**Product**
A pneumatic centering unit: a small table that carries part of a flat workpiece, lets it shift and turn while it is pushed straight, then locks by compressed air.

**Who needs it**
- Builders of lines for sheet metal and panels. Four units lift a skewed workpiece off a conveyor; pushers align it; the tables lock; the emptied tables must be back in the middle for the next one.
- 1,000 units a year.

**Load and motion**
- 4 kN per unit, with the load's centre up to 15 mm off the table's centre, over the whole travel.
- 20 mm from the middle in every horizontal direction, and endless turning.
- At full load, a push of 200 N or less moves the table.
- Empty and unlocked, it returns to within 1 mm of the middle.
- Locked at 0.4 MPa, it holds at least 25 N sideways anywhere in its travel, even if oil has crept in.
- Six lockings a minute, two shifts a day.

**Size**
- Load face 50 mm above the mounting face, level with existing supports.
- Fixed parts within 100 × 100 mm; the moving table within a 140 mm circle.
- At most 1.2 kg.
- Flat load face at least 60 mm across, which sliding sheet does not scratch.

**Interfaces**
- Four M6 bolts, on squares of 72 to 78 mm.
- Two M5 air connections, reachable from one side; 0.4 to 0.7 MPa, proof pressure 1 MPa.
- Lock state readable by a slot-type photo sensor of the Omron EE-SX67 series, on two M3 threads 19 mm apart. The customer fits it.

**Environment**
- Factory hall, 0 to 60 °C, some dust and damp.

**Maker**
A machine-component firm with its own machining and assembly. Its suppliers cover castings, forgings, sheet work, plastics, rubber, heat treatment, grinding, coatings and catalogue parts.

# The design

**What the brief asks of the structure**

The load is 4 kN. If the table rolls, its rolling elements travel half as far as it does. At full stroke the table's centre is then 10 mm off theirs, and a load 15 mm further out acts 25 mm from their centre. That moment, not the plain weight, sizes the support. The lock needs at least 250 N of clamping at 0.4 MPa, because oily faces give a friction of only about 0.1. Any pull of the return springs comes on top.

**1. Float on one layer of balls**

- Crossed slides: two 10 mm guides, two 6 mm plates, a 9 mm turning bearing and a 7.5 mm top make 48.5 mm. No height is left for a lock.
- Sliding pads at a friction of 0.1 need 0.1 × 4,000 = 400 N, twice the allowed push.
- Balls between two flat races give both directions and endless turning in 7.5 mm. At 1% rolling resistance the push is about 40 N, plus 6 N from the return springs.

**2. Fit the ball rows between two limits**

A Ø86 table sweeps Ø126 and leaves room for a race flat to radius 42.15. With 10 mm of cage travel, ball centres can lie no further out than about 32. I put 24 balls on radius 31.7 and 12 on 24.5, all Ø7.5. The outer row is full because it resists tilting.

An even load is 4,000/36 = 111 N per ball. The usual static limit of 4.2 GPa allows π³R²p³/(6E²) ≈ 410 N, with R = 3.75 mm and a reduced modulus E of 114 GPa. Both races are 100Cr6 at 60 HRC, with thin chrome against rust.

**3. Let the shaft travel with the cage**

Springs and lock both need a link through the middle. A Ø8 shaft fixed to the table would move 20 mm and need a Ø48 hole in the lower race. The balls would then have to stay beyond radius 24 + 10 = 34, outside the limit of 32. Carried by the cage, the shaft moves 10 mm and a Ø28 opening in each race is enough. The openings' edges are also the end stops.

**4. Return without winding up**

Springs hooked straight from body to table would wind up as it turns. So six springs join the body to a collar on the shaft's foot, and six join the table to a collar on its head. Both collars turn freely on bushes.

- Each spring has 0.45 mm wire and 0.142 N/mm. It is stretched 10.3 mm when fitted, so it stays taut at 10 mm offset.
- One set gives 3 × (0.142 + 1.92/33.4) = 0.6 N/mm; two in series give 0.3 N/mm, or 6 N at full stroke.
- I estimate up to 0.16 N of drag, which leaves the table 0.5 mm off.

Offset, the two sets pull the shaft's ends opposite ways: 6 N × 37.7 mm = 230 N·mm. A Ø30 disc on the shaft, pressed against the cage by a wave spring (1.3 mm × 21 N/mm = 27 N), resists about 27 × 15 = 400 N·mm. The disc also sets the brake gaps: 0.6 mm at the foot and 0.4 mm at the head.

**5. Lock by pulling down**

A piston that pushes up would lift an empty table off its balls. Instead, a ring piston presses down on the foot flange, and the shaft pulls the holder plate onto the upper race. The force closes through the balls.

- Bore Ø50 around a Ø34 sleeve gives 1,056 mm². At 0.4 MPa that is 422 N, less 70 N seal drag and 37 N wave spring: 315 N, which holds 31.5 N. At full stroke the return springs take 6 N of that, so 25.5 N is left against a push toward the middle. Springs of 0.4 N/mm would take 8 N and leave 23.5 N, less than the 25 N asked. A Ø46 bore would hold only 19 N, before the springs.
- At 0.7 MPa the clamping force is 632 N.
- The release side, Ø50 to Ø42, lifts with 231 N at 0.4 MPa, less 70 N of seal drag. Air must stay on it while the table floats, because seal friction holds a vented piston down.
- Locked off centre, the piston pushes 10 mm beside the shaft. Each brake plate sits on a hexagon under a countersunk M4 × 16 screw of class 10.9, whose thread starts 7 mm inside the shaft. The long free shank bends easily and keeps its preload.

**6. House the cylinder within 25 mm**

The base is 12 mm high and the body 13. The cylinder's roof is 2 mm thick, with the lower race sunk flush above it. At 1 MPa, a strip of roof reaching 8 mm inward sees 6 × 32/2² ≈ 48 MPa. The base traps the cylinder cover. O-rings of 1.5 mm cord are squeezed 20%. The air passages end short of the bore, so no seal crosses a hole. The ports stand 18° either side of the sensor. A flag clipped into the piston carries the lock's position out to it.

**7. A hard top on a light skirt**

The top is stainless 420, hardened and buffed, with a Ø72 flat. The aluminium skirt backs the upper race from radius 26.5 outward, so the load enters between the ball rows. The race is pressed in 0.1 mm tight and hides the four table screws. Its H7/h6 tolerances can take 0.057 mm of that, and at 60 °C the aluminium outgrows it by 11 × 10⁻⁶ × 84.4 × 40 = 0.037 mm. At worst 0.006 mm is left.

**Making 1,000 a year**

- Base: aluminium, milled from plate. Body, cover, piston, skirt and cage plate: aluminium, turned, then milled or drilled. A casting would still need its bores, seats and ports machined. In steel these parts would take the unit past 1.2 kg.
- Races: turned, hardened, ground. Each has two flat, open faces, so both can be ground.
- Cage and spring collars: turned acetal, which runs on steel with little lubrication.
- Shaft: turned in one piece with its disc, and skin-hardened where the races stop it.
- Brake plates: laser cut, hardened, ground flat.
- Flag: moulded acetal, because ring, arm and blade in one piece would take several milling set-ups.
- Table top: turned and tapped while soft, then hardened, ground and buffed. Bushes: turned stainless 303.
- Return springs: coiled to order.
- Bought: balls, wave spring, O-rings, screws, dowel, spring posts.

**Assembly, upside down on the top face**

1. Press six posts into the top, hook on the upper collar with its springs, and screw on the skirt.
2. Aside, fill the cage with balls, shaft and wave spring, and close it with the cage plate. Add upper race, holder plate, bush and screw.
3. Lower this set so that the bush enters the collar, and press the race into the skirt.
4. Aside, bond the lower race into the body; fit posts, dowel, seals, piston, cover and flag.
5. Lower the cylinder over the shaft. Fit foot flange, bush and screw, then the lower collar and its springs.
6. Screw on the base. Test for leaks, travel, return and holding force.

For service, four screws free the base and open the lower springs and the flange. A notch in the skirt lets a lever push the upper race out. The unit has no cables; its two hoses connect through fittings in the M5 ports.

**Check against the brief**

- 4 kN, 15 mm off centre: met at rest, where I estimate 18 mm is allowed. **Missed** at full stroke, where the estimate is 12 mm; beyond that the balls may dent the races. The rows cannot move outward under this table, so table, races, cage and body must become wider before release; the swept circle allows a table of 140 − 2 × 20 = 100 mm. How much is needed has to be worked out, with the lock's 632 N added to the load, against the M6 bolt heads beside the body and the limit of 1.2 kg. The model still has the Ø86 table with its races, cage and body.
- Travel 20 mm: not shown. The stops meet at 2 × 10.05 = 20.1 mm, and the tolerances of shaft, openings and race seats may use up that 0.1 mm. They have to be added up before release, and the openings widened if need be. Endless turning: met.
- Push of 200 N: about 46 N estimated; to be tested.
- Return within 1 mm: about 0.8 mm estimated, with play and uneven springs; to be tested.
- Hold 25 N at 0.4 MPa with oily faces: not shown. The lock holds 31.5 N at the middle, and 31.5 − 20 × 0.3 = 25.5 N at full stroke against a push toward the middle, but 5 N more seal drag than estimated would use up the margin. To be measured on a sample; if it falls short, the piston needs more area.
- Duty: to be tested. The shaft screws work close to their estimated fatigue limit, and the foot flange is bent hard when the table locks off centre at 0.7 MPa. At 5,760 lockings a day, both need a fatigue calculation before release, and a thicker flange or larger screws if it fails.
- Height 50 mm: met. Fixed parts 90 mm square, with the flag 47 mm from the axis: met. Swept circle 126 mm: met.
- Mass about 1.07 kg: met.
- Load face: Ø72, met; scratching to be tested.
- M6 bolts and M5 ports: met. Proof pressure and leaks: to be tested.
- Sensor: threads met. The flag moves only 1 mm, so switching is to be tested.
- 0 to 60 °C: the upper race keeps only 0.006 mm of its press fit at worst. If it works loose in a test at 60 °C, the fit must be tighter; the whole unit is to be tested. Dust and damp: to be tested. The cage's rim only shields the ball space, and at full stroke it bares a strip of the lower race 7 mm wide; if dust reaches the balls, the rim needs a wiper.

Two more points stay open: the end stops limit travel but must not take blows, so the customer's machine has to halt the workpiece, which the customer has yet to confirm. The cage's webs are only 0.47 mm at their thinnest, the price of 36 balls; they must prove themselves on sample cages, or be thickened when the cage is widened.

design.py (build123d, millimetres) builds the pieces and their assembly, and ends with product, the parts list, where each made piece names the folder of its shop programs. Its other words: bodies: what moves as one, the first standing still; joins: how the copies of a body hold; joints: a tree, each at 0 in the pose drawn; flexible: thin and springy; stops: copies that meet at the end of a range; couples: gears, screws, belts and cables; followers: pushed along until they touch; springs: their two ends; order: each copy with the way it comes from, and how far; show: about six seconds of the product at work; stands: false if it is held, hung or bolted down; mounted: what a wall, door or bench holds; planet: wheels on a carrier; bends: pressed aside as the other moves; carries: the load of its use; yearly: how many are made in a year; spec: the ratings, loads, sizes and flows of such a product; turn: leaves its place by turning; drives: what moves each axis; tools: tool points with their payload. Part 1 of 2:

FILE: design.py
"""Pneumatic centering unit, 4 kN, 20 mm stroke: a table that floats on balls, returns by springs and locks by air."""

import math

from build123d import *


# ---- The stack, from the mounting face up
BASE_H, BODY_H, BALL_D, SKIRT_H, TOP_H = 12, 13, 7.5, 10, 7.5
BODY_D, TABLE_D = 90, 86
Z_BODY = BASE_H
Z_TRACK = Z_BODY + BODY_H
Z_BALLS = Z_TRACK + BALL_D / 2
Z_SKIRT = Z_TRACK + BALL_D
Z_TOP = Z_SKIRT + SKIRT_H
HEIGHT = Z_TOP + TOP_H
STROKE = 20  # of the table, in any direction; cage and shaft go half as far
FOOT_GAP, HOLDER_GAP = 0.6, 0.4  # unlocked: foot flange to piston, and holder plate to upper race
LOCK_STROKE = FOOT_GAP + HOLDER_GAP
OVERTRAVEL = 0.5  # kept for tolerances and wear before the piston meets the cover

# ---- Fits and edges, on diameter
PLAY, BOND_PLAY = 0.1, 0.05  # running fits and pilots, and for retaining compound
PRESS = 0.1  # upper race, h6, in the skirt, H7: it stays tight from 0 to 60 C
EDGE, SEAM, LEAD_IN = 0.3, 0.2, 0.5  # chamfers
LEAD, LEAD_RISE = 1.4, 0.5  # 20 degree lead-in for O-rings after ISO 3601-2, along the axis and across it
TAP_DRILL = {2: 1.6, 3: 2.5, 4: 3.3, 5: 4.2}
PITCH = {2: 0.4, 3: 0.5, 4: 0.7, 5: 0.8}
CLEARANCE = {2: 2.4, 3: 3.4, 4: 4.5}
DRILL_ANGLE = 140

# ---- Base
BASE_SQUARE, LUG_START, LUG_FLANK, LUG_BLEND, LUG_TIP_R = 90, 30.5, 20, 10, 0.5
SLOT_W, BOLT_SQUARE = 6.6, 72  # four M6 mounting bolts, on squares of 72 to 78
SEAT_W, SEAT_Y = 27, 41.5  #: two holes at 19, as on the Omron EE-SX67 series
SENSOR_M, SENSOR_PITCH, SENSOR_Z, SENSOR_CSK, SENSOR_THREAD, SENSOR_DRILL = 3, 19, 3, 3.6, 4, 5.3
WINDOW_W, WINDOW_Z0, WINDOW_Z1, SLIT_W = 13, 1, 8.5, 3
WINDOW_R = 1.3  # corners left by the cutter
WINDOW_DEPTH = 7.5
ROOM_D, FLOOR_T = 63, 1.2  # room in which the foot flange floats
ARM_WAY_W, ARM_WAY_R, ARM_WAY_Z = 6.5, 32.5, 8.2  # the flag's arm passes from the room to the window
BODY_SCREW_M, BODY_SCREW_L, BODY_SCREW_R, BODY_SCREW_CBORE, BODY_SCREW_SEAT = 4, 12, 41, 8, 6.5
BODY_SCREW_THREAD, BODY_SCREW_DRILL = 7.7, 8.9
DOWEL_D, DOWEL_L, DOWEL_R, DOWEL_HOLE, DOWEL_SLIP_DEPTH = 3, 8, 41, 3.1, 5  # clocks the body on the base
REAM_STOCK, REAM_RUNOUT = 0.2, 0.5  # reamed seats of dowel and spring posts

# ---- Body and cylinder
NOTCH_W, NOTCH_H, NOTCH_R = 17, 5, 2
PORT_M, PORT_ANGLE, LOCK_PORT_Z, UNLOCK_PORT_Z = 5, 18, 19, 17  # M5 x 0.8 air ports with gasket faces
PORT_FACE_D, PORT_FACE_DEPTH, PORT_CSK = 8, 0.3, 5.6
PORT_THREAD, PORT_DRILL = 5, 6.5
LOWER_RACE_D, LOWER_RACE_T = 85, 2.5  # sunk flush into the body
BORE_D, BORE_DEPTH, HUB_D = 50, 8.5, 42
SLEEVE_D, SLEEVE_BORE, SLEEVE_PLAY, SLEEVE_SEAL_Z = 34, 29, 0.2, 4.2  # the sleeve hangs into the ring piston and lets the shaft through
COVER_D, COVER_SEAT, GASKET_D, STEP_DEPTH = 68, 1.3, 62, 2.4  # pilot for the cover, and gland for its face seal
# Both passages end blind, short of the bore. Lock air goes on through a pocket under the cylinder's roof, unlock air through a hole
# from the step outside the bore, so that no O-ring meets an opening
PASSAGE_D, AIR_POCKET_D, AIR_POCKET_R, AIR_POCKET_H, AIR_HOLE_D, AIR_HOLE_R = 2, 7, 23, 0.8, 1.8, 27.5
# Each port: angle about the axis, height, rise of its passage, radius at which the passage ends
PORTS = [(270 - PORT_ANGLE, LOCK_PORT_Z, 0.8, BORE_D / 2 + 1.2), (270 + PORT_ANGLE, UNLOCK_PORT_Z, 0, AIR_HOLE_R - 0.5)]
CORD, GROOVE_W, GLAND, LAND = 1.5, 2, 1.2, 0.7  # O-rings of 1.5 cord, squeezed 20%; the least wall beside a groove
PISTON_H, PISTON_STOP_D, PISTON_STOP_H, PISTON_SLOT_W = 10.5, 39, 0.5, 5.4
CLIP_GROOVE_Z, CLIP_GROOVE_W, CLIP_GROOVE_D = 0.7, 1.6, 35.1
RIM_Z1 = PISTON_H - PISTON_STOP_H
RIM_Z0 = RIM_Z1 - GROOVE_W - 2 * LAND
RIM_SEAL_Z = (RIM_Z0 + RIM_Z1) / 2
Z_LOWER_RACE = Z_TRACK - LOWER_RACE_T
Z_PISTON = Z_BODY + BORE_DEPTH - PISTON_H  # unlocked
Z_COVER = Z_PISTON
COVER_END_PLAY = 0.1  # base and body meet face to face, and the face seal keeps the cover on its step
COVER_BOSS_D, COVER_AIR_GAP, COVER_SLOT_W = 48, 0.6, 6
COVER_H = RIM_Z0 - LOCK_STROKE - OVERTRAVEL
COVER_SEAL_Z = COVER_H - LAND - GROOVE_W / 2
COVER_SLOT_DEPTH = COVER_SEAL_Z - GROOVE_W / 2 - 0.8

# ---- Sensor flag
FLAG_T, FLAG_FRONT, FLAG_STEP, FLAG_BACK = 2.5, 47, 41.8, 35.5
FLAG_TOP_Z, FLAG_CHIN_Z, FLAG_TAIL_Z = 16, 8.5, 2.6
CLIP_ID, CLIP_OD, CLIP_T, CLIP_GAP = 29, 35, 1.4, 4  # split ring in the piston's bore
ARM_W, ARM_END, ARM_ABOVE, ARM_BELOW, CLIP_RELIEF_D = 5, 33, 0.5, 0.6, 33.6  # the arm, about the mould's parting
FLAG_DRAFT = 1  # degrees
Z_FLAG = Z_PISTON + CLIP_GROOVE_Z + (CLIP_GROOVE_W - CLIP_T) / 2

# ---- Ball table
# The outer row is full, because it bears the tilting moment of the offset table. The centre of a 4 kN load may lie 18 mm off the table's
# at rest, and 12 mm off at full stroke. The end stops only limit the travel; the user's machine must halt a moving workpiece.
BALL_ROWS, BALLS_IN_ROW = (24.5, 31.7), (12, 24)  # radii and counts of two staggered rows
TRACK_EDGE = 0.1  # chamfer on the rim of each ball track
CAGE_D, CAGE_T, CAGE_ROUND, CAGE_PLATE_T = 91, 4.5, 1.5, 2.2
# The balls are captive between the lips of cage and cage plate. The cage hangs on them, so that neither touches a race
POCKET_D, LIP_D, POCKET_ANGLE, CAGE_FLOAT = 7.6, 5, 118, 0.2
CAGE_SCREW_M, CAGE_SCREW_L, CAGE_SCREW_R, CAGE_SCREW_COUNT, CAGE_SCREW_HEAD, CAGE_SCREW_CSK = 2, 6, 18.5, 6, 4.48, 4.7
Z_CAGE = Z_SKIRT - 0.5 - CAGE_T
Z_CAGE_PLATE = Z_CAGE - CAGE_PLATE_T
LIP_RISE = math.sqrt(BALL_D**2 - LIP_D**2) / 2  # from a ball's centre to where a lip meets it
CAGE_LIP_DEPTH, PLATE_LIP_DEPTH = Z_BALLS + LIP_RISE - Z_CAGE, Z_CAGE - Z_BALLS + LIP_RISE + CAGE_FLOAT
SHAFT_D, CAGE_PLATE_BORE = 8, 9
OPENING_D = SHAFT_D + STROKE  # its edge stops the shaft
UPPER_RACE_D, UPPER_RACE_T = 84.4, 4
UPPER_RACE_LAND, LEDGE_Z, LEDGE_W, UPPER_RACE_BACK_D = 1.2, 1.7, 1.5, 79  # the skirt's springy lip grips the land; a lever bears on the ledge
RELIEF_D, RELIEF_W, RELIEF_DEPTH = 82.6, 1.6, 1.5  # a groove beside the race's seat lengthens the lip, so that it springs without a set
PRY_W, PRY_H, PRY_ANGLE = 2, 3, 271  # notch for levering the upper race out
SKIRT_BORE = 53  # the load enters the race between the two ball rows, so that both carry it
SKIRT_SPIGOT_H = 1.2
TOP_FLAT_D, TOP_BEVEL, TOP_CHAMFER = 72, 1, 0.6
TOP_RECESS_D, TOP_RECESS, TOP_RECESS_R = 56, 2.2, 0.8
TABLE_SCREW_M, TABLE_SCREW_L, TABLE_SCREW_PCD, TABLE_SCREW_CBORE, TABLE_SCREW_SEAT = 3, 6, 72, 6, 7.5
TABLE_SCREW_THREAD, TABLE_SCREW_DRILL, TABLE_SCREW_ANGLES = 4.3, 5.2, [30, 150, 210, 330]  # between the springs

# ---- Centre shaft and springs
HOLDER_D, FOOT_D, PLATE_T = 32, 42, 2  # holder plate and foot flange
SPANNER_HOLE_D, SPANNER_PITCH = 3, 18  # a pin spanner holds the foot flange against its screw
HEX_AF, HEX_H, HEX_PLAY, HEX_TIP_D = 6, 1.8, 0.3, 5.4  # the tip's cone leads the plate on
SHAFT_SCREW_M, SHAFT_SCREW_L, SHAFT_SCREW_HEAD, SHAFT_THREAD, SHAFT_DRILL = 4, 16, 8.96, 12.5, 13.7
# The threads start deep in the shaft. A long free shank keeps its preload, and bends easily when the table is locked off centre
SHAFT_RELIEF_D, SHAFT_RELIEF_DEPTH = 4.3, 7
# A wave spring holds the shaft's disc flat against the cage with 28 N. That keeps the holder plate off the race, and the shaft
# upright up to 410 N mm; the return springs tip it with 230 N mm at full stroke. Locked, the spring gives 37 N
DISC_D, DISC_T, DISC_ROOM_D = 30, 1.2, 30.6
WAVE_OD, WAVE_ID, WAVE_T, WAVE_COUNT, WAVE_FREE, WAVE_H, WAVE_LOCKED_N = 30, 24, 0.3, 3, 3.1, 1.8, 37
Z_FOOT = Z_PISTON - FOOT_GAP  # upper face of the foot flange
Z_HOLDER = Z_SKIRT + UPPER_RACE_T + HOLDER_GAP  # lower face of the holder plate
SHAFT_L = Z_HOLDER - Z_FOOT  # between its shoulders
DISC_Z = Z_CAGE + WAVE_H - Z_FOOT
BUSH_D, BUSH_H, BUSH_CSK = 10, 4.4, 9
# The bush plugs into the collar. That hangs in its springs, and is shut in between its brake plate and the table top or the base
COLLAR_D, COLLAR_T, COLLAR_HUB_D, COLLAR_H, COLLAR_LEAD, COLLAR_GAP = 20, 1.6, 12, 5, 0.6, 0.4
HOOK_HOLE_D, HOOK_HOLE_R, HOOK_HOLE_CSK, HOOK_HOLE_ANGLE = 2, 7.5, 2.8, 118
SPRING_COUNT = 6  # in each of two sets, which together centre the table with 0.3 N/mm
# Free length over the hooks. With 0.45 N of initial tension a spring pulls 1.9 N fitted and 3.3 N at the stop,
# where its hooks bear 940 MPa, 45% of the wire's strength
SPRING_D, SPRING_WIRE, SPRING_COILS, SPRING_FREE = 5, 0.45, 26.75, 23.1  # the odd quarter turn crosses the hooks
POST_D, POST_R, POST_NECK_D, POST_NECK_W, POST_HEAD = 2, 40.5, 1, 0.8, 2.2  # pressed in to a gauge height
LOWER_POST_L, UPPER_POST_L = 14, 8
FAN_R, FAN_END_R, FAN_ANGLE, FAN_DEPTH = 38.6, 3.5, 19, 3.6  # room for a post and its spring's swing in base, skirt and top
SPRING_FROM = HOOK_HOLE_R + HOOK_HOLE_D / 2 - SPRING_WIRE  # radius at which the inner hook ends
SPRING_L = POST_R + POST_NECK_D / 2 + SPRING_WIRE - SPRING_FROM
SPRING_RISE = PLATE_T + COLLAR_GAP + COLLAR_H / 2  # from the shaft's shoulder to the springs' plane
Z_LOWER_SPRINGS, Z_UPPER_SPRINGS = Z_FOOT - HOLDER_GAP - SPRING_RISE, Z_HOLDER + SPRING_RISE
BODY_PIN_DEPTH = Z_LOWER_SPRINGS - POST_HEAD + LOWER_POST_L - Z_BODY
TOP_PIN_DEPTH = Z_UPPER_SPRINGS - POST_HEAD + UPPER_POST_L - Z_TOP - TOP_RECESS
SPRING_ANGLES = [k * 360 / SPRING_COUNT for k in range(SPRING_COUNT)]
CAGE_SCREW_ANGLES = [180 / BALLS_IN_ROW[0] + k * 360 / CAGE_SCREW_COUNT for k in range(CAGE_SCREW_COUNT)]
DIAGONALS = [45, 135, 225, 315]
ON_FLOOR = (Align.CENTER, Align.CENTER, Align.MIN)


def polar(r, angle):
    return r * math.cos(math.radians(angle)), r * math.sin(math.radians(angle))


def drill_point(d, angle=DRILL_ANGLE):
    return d / 2 / math.tan(math.radians(angle / 2))


def groove(r, root, z, width=GROOVE_W):
    """Four corners of a groove about the height z, in a profile that runs upward."""
    return [(r, z - width / 2), (root, z - width / 2), (root, z + width / 2), (r, z + width / 2)]


# ---- Turned profiles as (radius, height); outside and bore both run upward
RACE_SEAT_Z, SLEEVE_R = BODY_H - LOWER_RACE_T, (SLEEVE_D - SLEEVE_PLAY) / 2
BODY_OUTSIDE = [(BODY_D / 2 - EDGE, 0), (BODY_D / 2, EDGE), (BODY_D / 2, BODY_H - EDGE), (BODY_D / 2 - EDGE, BODY_H)]
BODY_BORE = [(COVER_D / 2 + SEAM, 0), (COVER_D / 2, SEAM), (COVER_D / 2, COVER_SEAT), (GASKET_D / 2, COVER_SEAT), (GASKET_D / 2, STEP_DEPTH),
             (BORE_D / 2 + LEAD_RISE, STEP_DEPTH), (BORE_D / 2, STEP_DEPTH + LEAD), (BORE_D / 2, BORE_DEPTH)]
BODY_SLEEVE = [(SLEEVE_R - SEAM, STEP_DEPTH), (SLEEVE_R, STEP_DEPTH + SEAM), *groove(SLEEVE_R, SLEEVE_D / 2 - GLAND, SLEEVE_SEAL_Z), (SLEEVE_R, BORE_DEPTH)]
BODY_RACE_SEAT = [(SLEEVE_BORE / 2, RACE_SEAT_Z), (LOWER_RACE_D / 2, RACE_SEAT_Z), (LOWER_RACE_D / 2, BODY_H - SEAM), (LOWER_RACE_D / 2 + SEAM, BODY_H)]

COVER_R, COVER_RIDGE_R = (COVER_D - PLAY) / 2, GASKET_D / 2 - GROOVE_W
COVER_RIM_H, COVER_RIDGE_H = Z_BODY + COVER_SEAT - COVER_END_PLAY - Z_COVER, Z_BODY + STEP_DEPTH - COVER_AIR_GAP - Z_COVER
COVER_OUTSIDE = [(COVER_R - EDGE, 0), (COVER_R, EDGE), (COVER_R, COVER_RIM_H - SEAM), (COVER_R - SEAM, COVER_RIM_H), (COVER_RIDGE_R, COVER_RIM_H),
                 (COVER_RIDGE_R, COVER_RIDGE_H), (COVER_BOSS_D / 2, COVER_RIDGE_H), (COVER_BOSS_D / 2, COVER_H)]
COVER_BORE = [(HUB_D / 2, 0), *groove(HUB_D / 2, HUB_D / 2 + GLAND, COVER_SEAL_Z), (HUB_D / 2, COVER_H - SEAM), (HUB_D / 2 + SEAM, COVER_H)]

HUB_R, RIM_R = (HUB_D - PLAY) / 2, (BORE_D - PLAY) / 2
PISTON_OUTSIDE = [(HUB_R - LEAD_RISE, 0), (HUB_R, LEAD), (HUB_R, RIM_Z0), (RIM_R - SEAM, RIM_Z0), (RIM_R, RIM_Z0 + SEAM),
                  *groove(RIM_R, BORE_D / 2 - GLAND, RIM_SEAL_Z), (RIM_R, RIM_Z1 - SEAM), (RIM_R - SEAM, RIM_Z1),
                  (PISTON_STOP_D / 2, RIM_Z1), (PISTON_STOP_D / 2, PISTON_H)]
PISTON_INSIDE = [(SLEEVE_D / 2 + EDGE, 0), (SLEEVE_D / 2, EDGE), *groove(SLEEVE_D / 2, CLIP_GROOVE_D / 2, CLIP_GROOVE_Z + CLIP_GROOVE_W / 2, CLIP_GROOVE_W),
                 (SLEEVE_D / 2, PISTON_H - LEAD), (SLEEVE_D / 2 + LEAD_RISE, PISTON_H)]

LOWER_RACE_R = (LOWER_RACE_D - BOND_PLAY) / 2
LOWER_RACE_OUTSIDE = [(LOWER_RACE_R - LEAD_IN, 0), (LOWER_RACE_R, LEAD_IN), (LOWER_RACE_R, LOWER_RACE_T - TRACK_EDGE), (LOWER_RACE_R - TRACK_EDGE, LOWER_RACE_T)]
LOWER_RACE_BORE = [(OPENING_D / 2 + EDGE, 0), (OPENING_D / 2, EDGE), (OPENING_D / 2, LOWER_RACE_T)]

UPPER_RACE_R = (UPPER_RACE_D + PRESS) / 2
UPPER_RACE_OUTSIDE = [(UPPER_RACE_R - TRACK_EDGE, 0), (UPPER_RACE_R, TRACK_EDGE), (UPPER_RACE_R, UPPER_RACE_LAND), (UPPER_RACE_R - SEAM, LEDGE_Z),
                      (UPPER_RACE_R - LEDGE_W, LEDGE_Z), (UPPER_RACE_BACK_D / 2, UPPER_RACE_T)]
UPPER_RACE_BORE = [(OPENING_D / 2, 0), (OPENING_D / 2, UPPER_RACE_T - EDGE), (OPENING_D / 2 + EDGE, UPPER_RACE_T)]

DISC_ROOM_H = WAVE_H + DISC_T
CAGE_OUTSIDE = [(CAGE_D / 2 - LEAD_IN, 0), (CAGE_D / 2, LEAD_IN), (CAGE_D / 2, CAGE_T)]
CAGE_BORE = [(DISC_ROOM_D / 2 + EDGE, 0), (DISC_ROOM_D / 2, EDGE), (DISC_ROOM_D / 2, DISC_ROOM_H),
             (SHAFT_D / 2 + LEAD_IN, DISC_ROOM_H), (SHAFT_D / 2, DISC_ROOM_H + LEAD_IN), (SHAFT_D / 2, CAGE_T)]
CAGE_PLATE_OUTSIDE = [(BODY_D / 2 - SEAM, 0), (BODY_D / 2, SEAM), (BODY_D / 2, CAGE_PLATE_T - SEAM), (BODY_D / 2 - SEAM, CAGE_PLATE_T)]
CAGE_PLATE_INSIDE = [(CAGE_PLATE_BORE / 2, 0), (CAGE_PLATE_BORE / 2, CAGE_PLATE_T)]

SKIRT_SPIGOT_R = (TOP_RECESS_D - PLAY) / 2
SKIRT_OUTSIDE = [(TABLE_D / 2 - SEAM, 0), (TABLE_D / 2, SEAM), (TABLE_D / 2, SKIRT_H - SEAM), (TABLE_D / 2 - SEAM, SKIRT_H), (SKIRT_SPIGOT_R, SKIRT_H),
                 (SKIRT_SPIGOT_R, SKIRT_H + SKIRT_SPIGOT_H - EDGE), (SKIRT_SPIGOT_R - EDGE, SKIRT_H + SKIRT_SPIGOT_H)]
SKIRT_INSIDE = [(UPPER_RACE_D / 2 + SEAM, 0), (UPPER_RACE_D / 2, SEAM), (UPPER_RACE_D / 2, UPPER_RACE_T),
                (SKIRT_BORE / 2, UPPER_RACE_T), (SKIRT_BORE / 2, SKIRT_H + SKIRT_SPIGOT_H)]

TOP_OUTSIDE = [(TABLE_D / 2 - SEAM, 0), (TABLE_D / 2, SEAM), (TABLE_D / 2, TOP_H - TOP_BEVEL - TOP_CHAMFER),
               (TABLE_D / 2 - TOP_CHAMFER, TOP_H - TOP_BEVEL), (TOP_FLAT_D / 2, TOP_H)]
TOP_INSIDE = [(TOP_RECESS_D / 2 + EDGE, 0), (TOP_RECESS_D / 2, EDGE), (TOP_RECESS_D / 2, TOP_RECESS), (0, TOP_RECESS), (0, TOP_H)]

SHAFT_R, BUSH_R = (SHAFT_D - PLAY) / 2, (BUSH_D - PLAY) / 2
HEX_CONE = SHAFT_R - HEX_TIP_D / 2
SHAFT_OUTSIDE = [(HEX_TIP_D / 2, -HEX_H), (SHAFT_R, HEX_CONE - HEX_H), *groove(SHAFT_R, DISC_D / 2, DISC_Z + DISC_T / 2, DISC_T),
                 (SHAFT_R, SHAFT_L + HEX_H - HEX_CONE), (HEX_TIP_D / 2, SHAFT_L + HEX_H)]
BUSH_OUTSIDE = [(BUSH_R - EDGE, 0), (BUSH_R, EDGE), (BUSH_R, BUSH_H - LEAD_IN), (BUSH_R - SEAM, BUSH_H)]
BUSH_BORE = [(CLEARANCE[4] / 2, 0), (CLEARANCE[4] / 2, BUSH_H - (BUSH_CSK - CLEARANCE[4]) / 2), (BUSH_CSK / 2, BUSH_H)]

COLLAR_OUTSIDE = [(COLLAR_HUB_D / 2, 0), *groove(COLLAR_HUB_D / 2, COLLAR_D / 2, COLLAR_H / 2, COLLAR_T), (COLLAR_HUB_D / 2, COLLAR_H)]
COLLAR_BORE = [(BUSH_D / 2 + COLLAR_LEAD, 0), (BUSH_D / 2, COLLAR_LEAD), (BUSH_D / 2, COLLAR_H - COLLAR_LEAD), (BUSH_D / 2 + COLLAR_LEAD, COLLAR_H)]


def half_section(outside, bore):
    """The sketch of a turned piece, right of its axis."""
    with BuildSketch(Plane.XZ, mode=Mode.PRIVATE) as section:
        Polygon(*outside, *reversed(bore), align=None)
    return section.sketch


def drilled(d, depth, mouth_d=None, mouth_depth=0):
    """A blind hole down from z = 0 with its drill point; its mouth may be tapped or reamed."""
    wall = [(mouth_d / 2, 0), (mouth_d / 2, -mouth_depth), (d / 2, -mouth_depth)] if mouth_d else [(d / 2, 0)]
    with BuildPart(mode=Mode.PRIVATE) as hole:
        revolve(half_section([(0, -depth - drill_point(d)), (d / 2, -depth), *reversed(wall)], [(0, 0)]), Axis.Z)
    return hole.part


def tapped(m, thread_depth, drill_depth):
    return drilled(TAP_DRILL[m], drill_depth, m, thread_depth)


def reamed(d, depth):
    return drilled(d - REAM_STOCK, depth + REAM_RUNOUT, d, depth)


def from_below(r, angles, z=0):
    return [Location((*polar(r, a), z), (180, 0, 0)) for a in angles]


def fan_corners(end_r, length=17):
    """Two flanks that leave the round end of a fan on the x axis, and spread towards the middle."""
    (x, y), (back, out) = polar(end_r, 90 - FAN_ANGLE), polar(length, FAN_ANGLE)
    return [(FAN_R + x - back, -y - out), (FAN_R + x, -y), (FAN_R + x, y), (FAN_R + x - back, y + out)]


def fans(z):
    """The rooms of one set of springs, sketched at the height z."""
    with BuildSketch(Plane.XY.offset(z), mode=Mode.PRIVATE) as rooms:
        with PolarLocations(0, SPRING_COUNT):
            Polygon(*fan_corners(FAN_END_R), align=None)
        with PolarLocations(FAN_R, SPRING_COUNT):
            Circle(FAN_END_R)
    return rooms.sketch


def base_outline(slotted=True):
    """The body's circle with four lugs."""
    half, reach = BASE_SQUARE / 2, 15
    root = (LUG_START - reach, half - reach * math.tan(math.radians(LUG_FLANK)))
    with BuildSketch(mode=Mode.PRIVATE) as outline:
        Circle(BODY_D / 2)
        with PolarLocations(0, 4):
            Polygon(root[::-1], (half, LUG_START), (half, half), (LUG_START, half), root, align=None)
        fillet([v for v in outline.vertices() if abs(math.hypot(v.X, v.Y) - BODY_D / 2) < 0.01 and min(abs(v.X), abs(v.Y)) > 1], LUG_BLEND)
        if slotted:
            with PolarLocations(BOLT_SQUARE / math.sqrt(2) + reach / 2, 4, 45):
                SlotCenterToCenter(reach, SLOT_W, mode=Mode.SUBTRACT)
            fillet(outline.vertices().sort_by_distance((0, 0, 0))[-8:], LUG_TIP_R)
    return outline.sketch


def make_base():
    seat = Plane.XZ.offset(SEAT_Y)
    with BuildPart() as base:
        extrude(base_outline(), BASE_H)
        chamfer(base.edges().filter_by(Plane.XY), SEAM)
        # Room for the foot flange, step for the cover, fans for the springs, way for the flag's arm
        with Locations((0, 0, BASE_H)):
            Hole(ROOM_D / 2, BASE_H - FLOOR_T)
            Hole(COVER_D / 2, BASE_H - Z_COVER)
            Cone(COVER_D / 2, COVER_D / 2 + EDGE, EDGE, align=(Align.CENTER, Align.CENTER, Align.MAX), mode=Mode.SUBTRACT)
        extrude(fans(FLOOR_T), BASE_H, dir=(0, 0, 1), mode=Mode.SUBTRACT)
        with BuildSketch(Plane.XY.offset(ARM_WAY_Z)):
            with Locations((0, ARM_WAY_W / 2 - ARM_WAY_R)):
                SlotCenterToCenter(ARM_WAY_W, ARM_WAY_W, rotation=90)
        extrude(amount=BASE_H, mode=Mode.SUBTRACT)
        # Sensor seat with the flag's window and slit
        with BuildSketch(seat):
            Rectangle(SEAT_W, BASE_H, align=(Align.CENTER, Align.MIN))
        extrude(amount=BASE_SQUARE / 2 - SEAT_Y, mode=Mode.SUBTRACT)
        with BuildSketch(seat):
            with Locations((0, (WINDOW_Z0 + WINDOW_Z1) / 2)):
                RectangleRounded(WINDOW_W, WINDOW_Z1 - WINDOW_Z0, WINDOW_R)
            with Locations((0, WINDOW_Z1)):
                Rectangle(SLIT_W, BASE_H - WINDOW_Z1, align=(Align.CENTER, Align.MIN))
        extrude(amount=-WINDOW_DEPTH, mode=Mode.SUBTRACT)
        with Locations(seat), Locations((-SENSOR_PITCH / 2, SENSOR_Z), (SENSOR_PITCH / 2, SENSOR_Z)):
            add(tapped(SENSOR_M, SENSOR_THREAD, SENSOR_DRILL), mode=Mode.SUBTRACT)
            CounterSinkHole(SENSOR_M / 2, SENSOR_CSK / 2, SENSOR_THREAD, 90)
        # Body screws and dowel
        with Locations(*from_below(BODY_SCREW_R, DIAGONALS)):
            CounterBoreHole(CLEARANCE[BODY_SCREW_M] / 2, BODY_SCREW_CBORE / 2, BODY_SCREW_SEAT)
        with Locations((0, DOWEL_R, BASE_H)):
            add(drilled(DOWEL_HOLE, DOWEL_SLIP_DEPTH), mode=Mode.SUBTRACT)
    return base.part


def port_plane(angle, z):
    """On a port's gasket face, looking outward; y is up."""
    return Plane((*polar(BODY_D / 2 - PORT_FACE_DEPTH, angle), z - Z_BODY), x_dir=(*polar(1, angle + 90), 0), z_dir=(*polar(1, angle), 0))


def make_body():
    (lock_angle, *_), (unlock_angle, *_) = PORTS
    with BuildPart() as body:
        revolve(half_section(BODY_OUTSIDE, [*BODY_BORE, *reversed(BODY_SLEEVE), (SLEEVE_BORE / 2, STEP_DEPTH), *BODY_RACE_SEAT]), Axis.Z)
        # Notch over the sensor seat
        with BuildSketch():
            with Locations((0, -SEAT_Y)):
                RectangleRounded(NOTCH_W, NOTCH_W, NOTCH_R, align=(Align.CENTER, Align.MAX))
        extrude(amount=NOTCH_H, mode=Mode.SUBTRACT)
        # Lock and unlock ports, and their ways into the two chambers
        for angle, z, rise, end in PORTS:
            with Locations(port_plane(angle, z)):
                Cylinder(PORT_FACE_D / 2, 1, align=ON_FLOOR, mode=Mode.SUBTRACT)
                CounterSinkHole(PORT_M / 2, PORT_CSK / 2, PORT_THREAD, 90)
                Hole(TAP_DRILL[PORT_M] / 2, PORT_DRILL)
                with Locations((0, rise)):
                    add(drilled(PASSAGE_D, BODY_D / 2 - PORT_FACE_DEPTH - end), mode=Mode.SUBTRACT)
        with Locations((*polar(AIR_POCKET_R, lock_angle), BORE_DEPTH - AIR_POCKET_H)):
            Cylinder(AIR_POCKET_D / 2, AIR_POCKET_H, align=ON_FLOOR, mode=Mode.SUBTRACT)
        with Locations(*from_below(AIR_HOLE_R, [unlock_angle])):
            add(drilled(AIR_HOLE_D, UNLOCK_PORT_Z - Z_BODY), mode=Mode.SUBTRACT)
        # Body screws, spring posts and dowel
        with Locations(*from_below(BODY_SCREW_R, DIAGONALS)):
            add(tapped(BODY_SCREW_M, BODY_SCREW_THREAD, BODY_SCREW_DRILL), mode=Mode.SUBTRACT)
        with Locations(*from_below(POST_R, SPRING_ANGLES)):
            add(reamed(POST_D, BODY_PIN_DEPTH), mode=Mode.SUBTRACT)
        with Locations(*from_below(DOWEL_R, [90])):
            add(reamed(DOWEL_D, BODY_PIN_DEPTH), mode=Mode.SUBTRACT)
    return body.part


def make_cylinder_cover():
    with BuildPart() as cover:
        revolve(half_section(COVER_OUTSIDE, COVER_BORE), Axis.Z)
        Box(COVER_SLOT_W, COVER_D, COVER_SLOT_DEPTH, align=(Align.CENTER, Align.MAX, Align.MIN), mode=Mode.SUBTRACT)
    return cover.part


def make_lock_piston():
    with BuildPart() as piston:
        revolve(half_section(PISTON_OUTSIDE, PISTON_INSIDE), Axis.Z)
        # The slot for the flag's arm stays within the lead-in, where it cannot nick the hub seal
        Box(PISTON_SLOT_W, BORE_D, LEAD, align=(Align.CENTER, Align.MAX, Align.MIN), mode=Mode.SUBTRACT)
    return piston.part


def make_sensor_flag():
    """Moulded; z = 0, the underside of the lip that snaps into the piston, is the parting."""
    hanging = (Align.CENTER, Align.MAX)
    with BuildPart() as flag:
        # The split ring, the arm above the parting, and both below it
        for height, outside, arm in ((CLIP_T, CLIP_OD, False), (ARM_ABOVE, CLIP_OD, True), (-ARM_BELOW, CLIP_RELIEF_D, True)):
            with BuildSketch():
                Circle(outside / 2)
                if arm:
                    Rectangle(ARM_W, ARM_END, align=hanging)
                    Rectangle(FLAG_T, FLAG_STEP, align=hanging)
                Circle(CLIP_ID / 2, mode=Mode.SUBTRACT)
                Rectangle(CLIP_GAP, CLIP_OD, align=(Align.CENTER, Align.MIN), mode=Mode.SUBTRACT)
            extrude(amount=height)
        # Blade in front of the seat, its chin, and the tail in the window
        for front, back, z in ((FLAG_FRONT, FLAG_STEP, FLAG_TOP_Z), (FLAG_FRONT, FLAG_BACK, FLAG_CHIN_Z), (FLAG_STEP, FLAG_BACK, FLAG_TAIL_Z)):
            with BuildSketch():
                with Locations((0, -back)):
                    Rectangle(FLAG_T, front - back, align=hanging)
            extrude(amount=z - Z_FLAG, taper=FLAG_DRAFT)
    return flag.part


def make_lower_race():
    with BuildPart() as race:
        revolve(half_section(LOWER_RACE_OUTSIDE, LOWER_RACE_BORE), Axis.Z)
    return race.part


def make_upper_race():
    with BuildPart() as race:
        revolve(half_section(UPPER_RACE_OUTSIDE, UPPER_RACE_BORE), Axis.Z)
    return race.part


BALL_PLACES = [polar(r, (k + row / 2) * 360 / count) for row, (r, count) in enumerate(zip(BALL_ROWS, BALLS_IN_ROW)) for k in range(count)]


def ball_pocket(lip_depth):
    """Down from z = 0: the pocket, the cone that its drill leaves, and the narrower hole whose edge is the lip."""
    cone = drill_point(POCKET_D - LIP_D, POCKET_ANGLE)
    wall = [(LIP_D / 2, -CAGE_T), (LIP_D / 2, -lip_depth), (POCKET_D / 2, cone - lip_depth), (POCKET_D / 2, 0)]
    with BuildPart(mode=Mode.PRIVATE) as pocket:
        revolve(half_section(wall, [(0, -CAGE_T), (0, 0)]), Axis.Z)
    return pocket.part


def make_cage():
    with BuildPart() as cage:
        revolve(half_section(CAGE_OUTSIDE, CAGE_BORE), Axis.Z)
        fillet(cage.edges().group_by(Axis.Z)[-1].sort_by(SortBy.RADIUS)[-1], CAGE_ROUND)
        with Locations(*[Location(place, (180, 0, 0)) for place in BALL_PLACES]):
            add(ball_pocket(CAGE_LIP_DEPTH), mode=Mode.SUBTRACT)
        with Locations(*from_below(CAGE_SCREW_R, CAGE_SCREW_ANGLES)):
            Hole(CAGE_SCREW_M / 2)
    return cage.part


def make_cage_plate():
    with BuildPart() as plate:
        revolve(half_section(CAGE_PLATE_OUTSIDE, CAGE_PLATE_INSIDE), Axis.Z)
        with Locations(*[(x, y, CAGE_PLATE_T) for x, y in BALL_PLACES]):
            add(ball_pocket(PLATE_LIP_DEPTH), mode=Mode.SUBTRACT)
        with Locations(*from_below(CAGE_SCREW_R, CAGE_SCREW_ANGLES)):
            CounterSinkHole(CLEARANCE[CAGE_SCREW_M] / 2, CAGE_SCREW_CSK / 2, counter_sink_angle=90)
    return plate.part


def make_skirt():
    with BuildPart() as skirt:
        revolve(half_section(SKIRT_OUTSIDE, SKIRT_INSIDE), Axis.Z)
        with BuildSketch(Plane.XY.offset(UPPER_RACE_T)):
            Circle((RELIEF_D + RELIEF_W) / 2)
            Circle((RELIEF_D - RELIEF_W) / 2, mode=Mode.SUBTRACT)
        extrude(amount=RELIEF_DEPTH, mode=Mode.SUBTRACT)
        extrude(fans(SKIRT_H - FAN_DEPTH), SKIRT_H, dir=(0, 0, 1), mode=Mode.SUBTRACT)
        with Locations(*from_below(TABLE_SCREW_PCD / 2, TABLE_SCREW_ANGLES, UPPER_RACE_T)):
            CounterBoreHole(CLEARANCE[TABLE_SCREW_M] / 2, TABLE_SCREW_CBORE / 2, TABLE_SCREW_SEAT - UPPER_RACE_T)
        with PolarLocations(TABLE_D / 2, 1, PRY_ANGLE):
            Box(2 * PRY_W, PRY_W, PRY_H, align=ON_FLOOR, mode=Mode.SUBTRACT)
    return skirt.part


def make_table_top():
    with BuildPart() as top:
        revolve(half_section(TOP_OUTSIDE, TOP_INSIDE), Axis.Z)
        fillet(top.edges().filter_by_position(Axis.Z, TOP_RECESS, TOP_RECESS), TOP_RECESS_R)
        extrude(fans(0), TOP_RECESS, dir=(0, 0, 1), mode=Mode.SUBTRACT)
        with Locations(*from_below(TABLE_SCREW_PCD / 2, TABLE_SCREW_ANGLES)):
            add(tapped(TABLE_SCREW_M, TABLE_SCREW_THREAD, TABLE_SCREW_DRILL), mode=Mode.SUBTRACT)
        with Locations(*from_below(POST_R, SPRING_ANGLES, TOP_RECESS)):
            add(reamed(POST_D, TOP_PIN_DEPTH), mode=Mode.SUBTRACT)
    return top.part


def make_centre_shaft():
    """z = 0 is the lower shoulder."""
    with BuildPart() as shaft:
        revolve(half_section(SHAFT_OUTSIDE, [(0, -HEX_H), (0, SHAFT_L + HEX_H)]), Axis.Z)
        for shoulder in (Plane((0, 0, 0), x_dir=(1, 0, 0), z_dir=(0, 0, -1)), Plane.XY.offset(SHAFT_L)):
            with BuildSketch(shoulder):
                Circle(SHAFT_D)
                RegularPolygon(HEX_AF / 2, 6, major_radius=False, mode=Mode.SUBTRACT)
            extrude(amount=HEX_H, mode=Mode.SUBTRACT)
            with Locations(shoulder.offset(HEX_H)):
                add(drilled(SHAFT_RELIEF_D, SHAFT_RELIEF_DEPTH), mode=Mode.SUBTRACT)
                add(tapped(SHAFT_SCREW_M, SHAFT_THREAD, SHAFT_DRILL), mode=Mode.SUBTRACT)
    return shaft.part


SPANNER_HOLES = [(0, -SPANNER_PITCH / 2), (0, SPANNER_PITCH / 2)]


def brake_plate(d, holes=()):
    with BuildPart() as plate:
        with BuildSketch():
            Circle(d / 2)
            RegularPolygon((HEX_AF + HEX_PLAY) / 2, 6, major_radius=False, mode=Mode.SUBTRACT)
            for place in holes:
                with Locations(place):
                    Circle(SPANNER_HOLE_D / 2, mode=Mode.SUBTRACT)
        extrude(amount=PLATE_T)
    return plate.part


def make_holder_plate():
    return brake_plate(HOLDER_D)


def make_foot_flange():
    return brake_plate(FOOT_D, SPANNER_HOLES)


def make_collar_bush():
    with BuildPart() as bush:
        revolve(half_section(BUSH_OUTSIDE, BUSH_BORE), Axis.Z)
    return bush.part


def make_spring_collar():
    with BuildPart() as collar:
        revolve(half_section(COLLAR_OUTSIDE, COLLAR_BORE), Axis.Z)
        with Locations((0, 0, (COLLAR_H + COLLAR_T) / 2)), PolarLocations(HOOK_HOLE_R, SPRING_COUNT):
            CounterSinkHole(HOOK_HOLE_D / 2, HOOK_HOLE_CSK / 2, counter_sink_angle=HOOK_HOLE_ANGLE)
    return collar.part


def make_return_spring():
    """Extension spring at its fitted length; one hook goes through the collar, the other round a post's neck."""
    with BuildPart() as spring:
        Cylinder(SPRING_D / 2, SPRING_L, align=ON_FLOOR)
        Hole(SPRING_D / 2 - SPRING_WIRE)
    return spring.part


# ---- Bought parts
def make_ball():
    with BuildPart() as ball:
        Sphere(BALL_D / 2)
    return ball.part


def make_o_ring(gland_d):
    """Nitrile ring as it lies in a gland of that mean diameter."""
    with BuildPart() as ring:
        Torus(gland_d / 2, CORD / 2)
    return ring.part


def make_wave_spring():
    """At its fitted height, unlocked."""
    angles = range(0, 360, 30 // WAVE_COUNT)
    heights = [(WAVE_H - WAVE_T) * (1 - math.cos(math.radians(WAVE_COUNT * a))) / 2 for a in angles]
    edges = [Edge.make_spline([(*polar(d / 2, a), z) for a, z in zip(angles, heights)], periodic=True, parameters=[*angles, 360]) for d in (WAVE_ID, WAVE_OD)]
    with BuildPart() as spring:
        add(Solid.extrude(Face.make_surface_from_curves(*edges), (0, 0, WAVE_T)))
    return spring.part


def make_cap_screw(m, length):
    head, key = {3: (5.5, 2.5), 4: (7, 3)}[m]
    with BuildPart() as screw:
        Cylinder(head / 2, m, align=ON_FLOOR)
        Cylinder(m / 2, length, align=(Align.CENTER, Align.CENTER, Align.MAX))
        chamfer([screw.edges().filter_by(GeomType.CIRCLE).sort_by(Axis.Z)[k] for k in (0, -1)], m / 10)
        with BuildSketch(Plane.XY.offset(m)):
            RegularPolygon(key / 2, 6, major_radius=False)
        extrude(amount=-0.55 * m, mode=Mode.SUBTRACT)
    return screw.part


def make_countersunk_screw(m, length, head):
    key, r, tip = {2: 1.3, 4: 2.5}[m], m / 2, m / 10
    with BuildPart() as screw:
        revolve(half_section([(r - tip, -length), (r, tip - length), (r, r - head / 2), (head / 2, 0)], [(0, -length), (0, 0)]), Axis.Z)
        with BuildSketch():
            RegularPolygon(key / 2, 6, major_radius=False)
        extrude(amount=-0.45 * m, mode=Mode.SUBTRACT)
    return screw.part


def make_dowel():
    with BuildPart() as dowel:
        Cylinder(DOWEL_D / 2, DOWEL_L, align=ON_FLOOR)
        chamfer(dowel.edges().filter_by(GeomType.CIRCLE), EDGE)
    return dowel.part


def make_spring_post(length):
    """Grooved pin with a neck for the hook; z = 0 is the middle of the neck."""
    r, end = POST_D / 2, length - POST_HEAD
    with BuildPart() as post:
        outside = [(r - EDGE, -POST_HEAD), (r, EDGE - POST_HEAD), *groove(r, POST_NECK_D / 2, 0, POST_NECK_W), (r, end - EDGE), (r - EDGE, end)]
        revolve(half_section(outside, [(0, -POST_HEAD), (0, end)]), Axis.Z)
    return post.part


def spring_place(angle, z):
    """The inner hook stands upright in the collar's hole, the outer one lies level round the post."""
    return Plane((*polar(SPRING_FROM, angle), z), x_dir=(0, 0, 1), z_dir=(*polar(1, angle), 0)).location

if __name__ == "__main__":
    ball, bush, collar, spring = make_ball(), make_collar_bush(), make_spring_collar(), make_return_spring()
    shaft_screw = make_countersunk_screw(SHAFT_SCREW_M, SHAFT_SCREW_L, SHAFT_SCREW_HEAD)
    cage_screw = make_countersunk_screw(CAGE_SCREW_M, CAGE_SCREW_L, CAGE_SCREW_HEAD)
    body_screw, table_screw = make_cap_screw(BODY_SCREW_M, BODY_SCREW_L), make_cap_screw(TABLE_SCREW_M, TABLE_SCREW_L)
    lower_post, upper_post = make_spring_post(LOWER_POST_L), make_spring_post(UPPER_POST_L)
    head, foot = Location((0, 0, Z_HOLDER)), Location((0, 0, Z_FOOT), (0, 180, 0))
    assembly = Compound(children=[
        Location() * make_base(),  # Base-1
        Location((0, 0, Z_BODY)) * make_body(),  # Body-1
        Location((0, 0, Z_COVER)) * make_cylinder_cover(),  # Cylinder cover-1
        Location((0, 0, Z_COVER + COVER_RIM_H + GLAND / 2)) * make_o_ring(GASKET_D - CORD),  # Cover seal-1
        Location((0, 0, Z_COVER + COVER_SEAL_Z)) * make_o_ring(HUB_D + GLAND),  # Hub seal-1
        Location((0, 0, Z_BODY + SLEEVE_SEAL_Z)) * make_o_ring(SLEEVE_D - GLAND),  # Sleeve seal-1
        Location((0, DOWEL_R, Z_BODY + BODY_PIN_DEPTH - DOWEL_L)) * make_dowel(),  # Dowel-1
        *[place * body_screw for place in from_below(BODY_SCREW_R, DIAGONALS, BODY_SCREW_SEAT)],  # Body screw
        *[Location((*polar(POST_R, a), Z_LOWER_SPRINGS)) * lower_post for a in SPRING_ANGLES],  # Lower post
        Location((0, 0, Z_LOWER_RACE)) * make_lower_race(),  # Lower race-1
        Location((0, 0, Z_PISTON)) * make_lock_piston(),  # Lock piston-1
        Location((0, 0, Z_PISTON + RIM_SEAL_Z)) * make_o_ring(BORE_D - GLAND),  # Piston seal-1
        Location((0, 0, Z_FLAG)) * make_sensor_flag(),  # Sensor flag-1
        Location((0, 0, Z_CAGE)) * make_cage(),  # Cage-1
        Location((0, 0, Z_CAGE_PLATE)) * make_cage_plate(),  # Cage plate-1
        *[place * cage_screw for place in from_below(CAGE_SCREW_R, CAGE_SCREW_ANGLES, Z_CAGE_PLATE + (CAGE_SCREW_CSK - CAGE_SCREW_HEAD) / 2)],  # Cage screw
        *[Location((x, y, Z_BALLS)) * ball for x, y in BALL_PLACES],  # Ball
        Location((0, 0, Z_CAGE)) * make_wave_spring(),  # Wave spring-1
        Location((0, 0, Z_FOOT)) * make_centre_shaft(),  # Centre shaft-1
        head * make_holder_plate(),  # Holder plate-1
        foot * make_foot_flange(),  # Foot flange-1
        *[end * Location((0, 0, PLATE_T)) * bush for end in (head, foot)],  # Collar bush
        *[end * Location((0, 0, PLATE_T + COLLAR_GAP + gap)) * collar for end, gap in ((head, 0), (foot, HOLDER_GAP))],  # Spring collar
        *[end * Location((0, 0, PLATE_T + BUSH_H)) * shaft_screw for end in (head, foot)],  # Shaft screw
        *[spring_place(a, z) * spring for z in (Z_UPPER_SPRINGS, Z_LOWER_SPRINGS) for a in SPRING_ANGLES],  # Return spring
        Location((0, 0, Z_SKIRT)) * make_upper_race(),  # Upper race-1
        Location((0, 0, Z_SKIRT)) * make_skirt(),  # Skirt-1
        Location((0, 0, Z_TOP)) * make_table_top(),  # Table top-1
        *[place * table_screw for place in from_below(TABLE_SCREW_PCD / 2, TABLE_SCREW_ANGLES, Z_SKIRT + TABLE_SCREW_SEAT)],  # Table screw
        *[Location((*polar(POST_R, a), Z_UPPER_SPRINGS)) * upper_post for a in SPRING_ANGLES],  # Upper post
    ])


def copies(name, count, first=1):
    return [f"{name}-{k}" for k in range(first, first + count)]


def made(folder, material, finish):
    return {"folder": folder, "material": material, "finish": finish}


def o_ring(inside):
    return {"bought": f"ORING {inside:g}x{CORD}", "material": "rubber NBR", "finish": "black rubber"}


def spring_post(length):
    return {"bought": f"DIN 1469 C {POST_D}x{length} grooved pin with neck", "material": "stainless steel 303", "finish": "stainless steel"}


def put(names, way, travel):
    return {"put": names if isinstance(names, list) else [names], "from": way, "travel": travel}


X, Y, UP, DOWN = [1, 0, 0], [0, 1, 0], [0, 0, 1], [0, 0, -1]
BALL_PLANE = [0, 0, Z_BALLS]
BALLS = copies("Ball", len(BALL_PLACES))
UPPER_SPRINGS, LOWER_SPRINGS = copies("Return spring", SPRING_COUNT), copies("Return spring", SPRING_COUNT, 1 + SPRING_COUNT)
CAGE_SCREWS = copies("Cage screw", CAGE_SCREW_COUNT)
PISTON_AREA = math.pi / 4 * (BORE_D**2 - SLEEVE_D**2)
LEAST_MPA, MOST_MPA, PROOF_MPA, LOAD_N = 0.4, 0.7, 1, 4000
SEAL_DRAG_N = 70  # of the three O-rings that the piston slides on
SHIFT_X, SHIFT_Y = 7, 10
ALUMINIUM, ACETAL = "aluminium 6061-T6", "acetal (POM)"
HARD_STAINLESS, FREE_STAINLESS = "stainless steel 420", "stainless steel 303"
SPRING_STEEL = "stainless steel 304"
RACE_STEEL = "bearing steel 100Cr6"  # 60 HRC, under a thin dense chrome coat against rust

product = {
    "name": "Pneumatic centering unit, 4 kN, 20 mm stroke",
    "yearly": 1000,
    "pieces": {
        "Base": made("base", ALUMINIUM, "aluminium"),
        "Body": made("body", ALUMINIUM, "aluminium"),
        "Cylinder cover": made("cylinder_cover", ALUMINIUM, "aluminium"),
        "Lock piston": made("lock_piston", ALUMINIUM, "aluminium"),
        "Sensor flag": made("sensor_flag", ACETAL, "white plastic"),
        "Lower race": made("lower_race", RACE_STEEL, "chrome"),
        "Upper race": made("upper_race", RACE_STEEL, "chrome"),
        "Cage": made("cage", ACETAL, "white plastic"),
        "Cage plate": made("cage_plate", ALUMINIUM, "steel"),
        "Skirt": made("skirt", ALUMINIUM, "aluminium"),
        "Table top": made("table_top", HARD_STAINLESS, "chrome"),
        "Centre shaft": made("centre_shaft", HARD_STAINLESS, "stainless steel"),
        "Holder plate": made("holder_plate", HARD_STAINLESS, "stainless steel"),
        "Foot flange": made("foot_flange", HARD_STAINLESS, "stainless steel"),
        "Collar bush": made("collar_bush", FREE_STAINLESS, "stainless steel"),
        "Spring collar": made("spring_collar", ACETAL, "white plastic"),
        "Return spring": made("return_spring", SPRING_STEEL, "stainless steel"),
        "Ball": {"bought": f"BALL {BALL_D}", "finish": "stainless steel"},  # 440C, grade 10, all of one size lot
        "Wave spring": {"bought": f"wave spring {WAVE_OD} x {WAVE_ID} x {WAVE_T}, {WAVE_COUNT} waves, {WAVE_FREE} free, 21 N/mm",
                        "material": "stainless spring steel 301", "finish": "stainless steel", "flexible": True},
        "Piston seal": o_ring(BORE_D - 2 * CORD),
        "Sleeve seal": o_ring(SLEEVE_D - 2 * CORD),
        "Hub seal": o_ring(HUB_D),
        "Cover seal": o_ring(GASKET_D - 2 * CORD),
        "Cage screw": {"bought": f"ISO10642 M{CAGE_SCREW_M}x{CAGE_SCREW_L}", "finish": "stainless steel"},
        "Body screw": {"bought": f"ISO4762 M{BODY_SCREW_M}x{BODY_SCREW_L}", "finish": "stainless steel"},
        "Table screw": {"bought": f"ISO4762 M{TABLE_SCREW_M}x{TABLE_SCREW_L}", "finish": "stainless steel"},
        "Shaft screw": {"bought": f"ISO10642 M{SHAFT_SCREW_M}x{SHAFT_SCREW_L}", "finish": "zinc steel"},  # class 10.9, in lubricated zinc flake
        "Dowel": {"bought": f"ISO2338 {DOWEL_D}x{DOWEL_L}"},
        "Lower post": spring_post(LOWER_POST_L),
        "Upper post": spring_post(UPPER_POST_L),
    },
    "bodies": {
        "frame": ["Base-1", "Body-1"],
        "piston": ["Lock piston-1", "Piston seal-1", "Sensor flag-1"],
        "table's x link": UPPER_SPRINGS[:1],
        "table": ["Table top-1", "Skirt-1", "Upper race-1", *copies("Table screw", 4), *copies("Upper post", SPRING_COUNT), *UPPER_SPRINGS[1:]],
        "cage's x link": LOWER_SPRINGS[:1],
        "cage": ["Cage-1", "Cage plate-1", *CAGE_SCREWS, "Wave spring-1", *BALLS[1:]],
        "rolling ball": [BALLS[0]],  # every ball rolls in its pocket, and in every direction
        "shaft": ["Centre shaft-1", "Holder plate-1", "Foot flange-1", *copies("Collar bush", 2), *copies("Shaft screw", 2), "Spring collar-1"],
        "lower collar": ["Spring collar-2", *LOWER_SPRINGS[1:]],
    },
    "joins": [
        ["Lower race-1", "Body-1", "glue"],  # retaining compound; side loads bear on the wall of its recess
        ["Upper race-1", "Skirt-1", "press"], ["Dowel-1", "Body-1", "press"],
        *[[post, "Body-1", "press"] for post in copies("Lower post", SPRING_COUNT)],
        *[[post, "Table top-1", "press"] for post in copies("Upper post", SPRING_COUNT)],
        ["Sensor flag-1", "Lock piston-1", "snap"],
    ],
    "joints": [
        # X and Y together stay inside a 40 mm circle, not a square
        {"name": "x", "type": "slide", "on": "frame", "moves": "table's x link", "at": BALL_PLANE, "axis": X, "range": [-STROKE, STROKE]},
        {"name": "y", "type": "turn-slide", "on": "table's x link", "moves": "table", "at": BALL_PLANE, "axis": Y, "about": UP,
         "range": {"slide": [-STROKE, STROKE], "turn": [-360, 360]}},
        {"name": "lock", "type": "slide", "on": "frame", "moves": "piston", "at": [0, 0, Z_PISTON + RIM_SEAL_Z], "axis": DOWN, "range": [0, LOCK_STROKE]},
        {"name": "cage x", "type": "slide", "on": "frame", "moves": "cage's x link", "at": BALL_PLANE, "axis": X, "range": [-STROKE / 2, STROKE / 2]},
        {"name": "cage y", "type": "turn-slide", "on": "cage's x link", "moves": "cage", "at": BALL_PLANE, "axis": Y, "about": UP,
         "range": {"slide": [-STROKE / 2, STROKE / 2], "turn": [-180, 180]}},
        {"name": "ball roll", "type": "hinge", "on": "cage", "moves": "rolling ball", "at": [*BALL_PLACES[0], Z_BALLS], "axis": X},
        {"name": "clamp", "type": "turn-slide", "on": "cage", "moves": "shaft", "at": BALL_PLANE, "axis": DOWN, "range": {"slide": [0, HOLDER_GAP], "turn": [-180, 180]}},
        {"name": "collar turn", "type": "hinge", "on": "shaft", "moves": "lower collar", "at": [0, 0, Z_LOWER_SPRINGS], "axis": UP},
    ],
    "couples": [
        # Balls that roll between a fixed and a moving race carry their cage half as far
        {"follows": "cage x", "drive": "x", "ratio": 0.5, "between": ["Ball-7", "Upper race-1"], "friction": True},
        {"follows": "cage y.slide", "drive": "y.slide", "ratio": 0.5, "between": ["Ball-13", "Upper race-1"], "friction": True},
        {"follows": "cage y.turn", "drive": "y.turn", "ratio": 0.5, "between": [BALLS[0], "Lower race-1"], "friction": True, "planet": True},
        {"follows": "ball roll", "drive": "y.turn", "ratio": -BALL_ROWS[0] / BALL_D, "between": [BALLS[0], "Upper race-1"], "friction": True, "planet": True},
        # No gears: the springs keep the upper collar in step with the table, and the lower one with the body
        {"follows": "clamp.turn", "drive": "y.turn", "ratio": -0.5, "between": ["Spring collar-1", "Upper post-1"]},
        {"follows": "collar turn", "drive": "clamp.turn", "ratio": 2, "between": ["Spring collar-2", "Collar bush-2"]},
    ],
    "followers": [{"joint": "clamp.slide", "between": ["Foot flange-1", "Lock piston-1"], "toward": -1}],
    "bends": [["Wave spring-1", "Centre shaft-1"]],
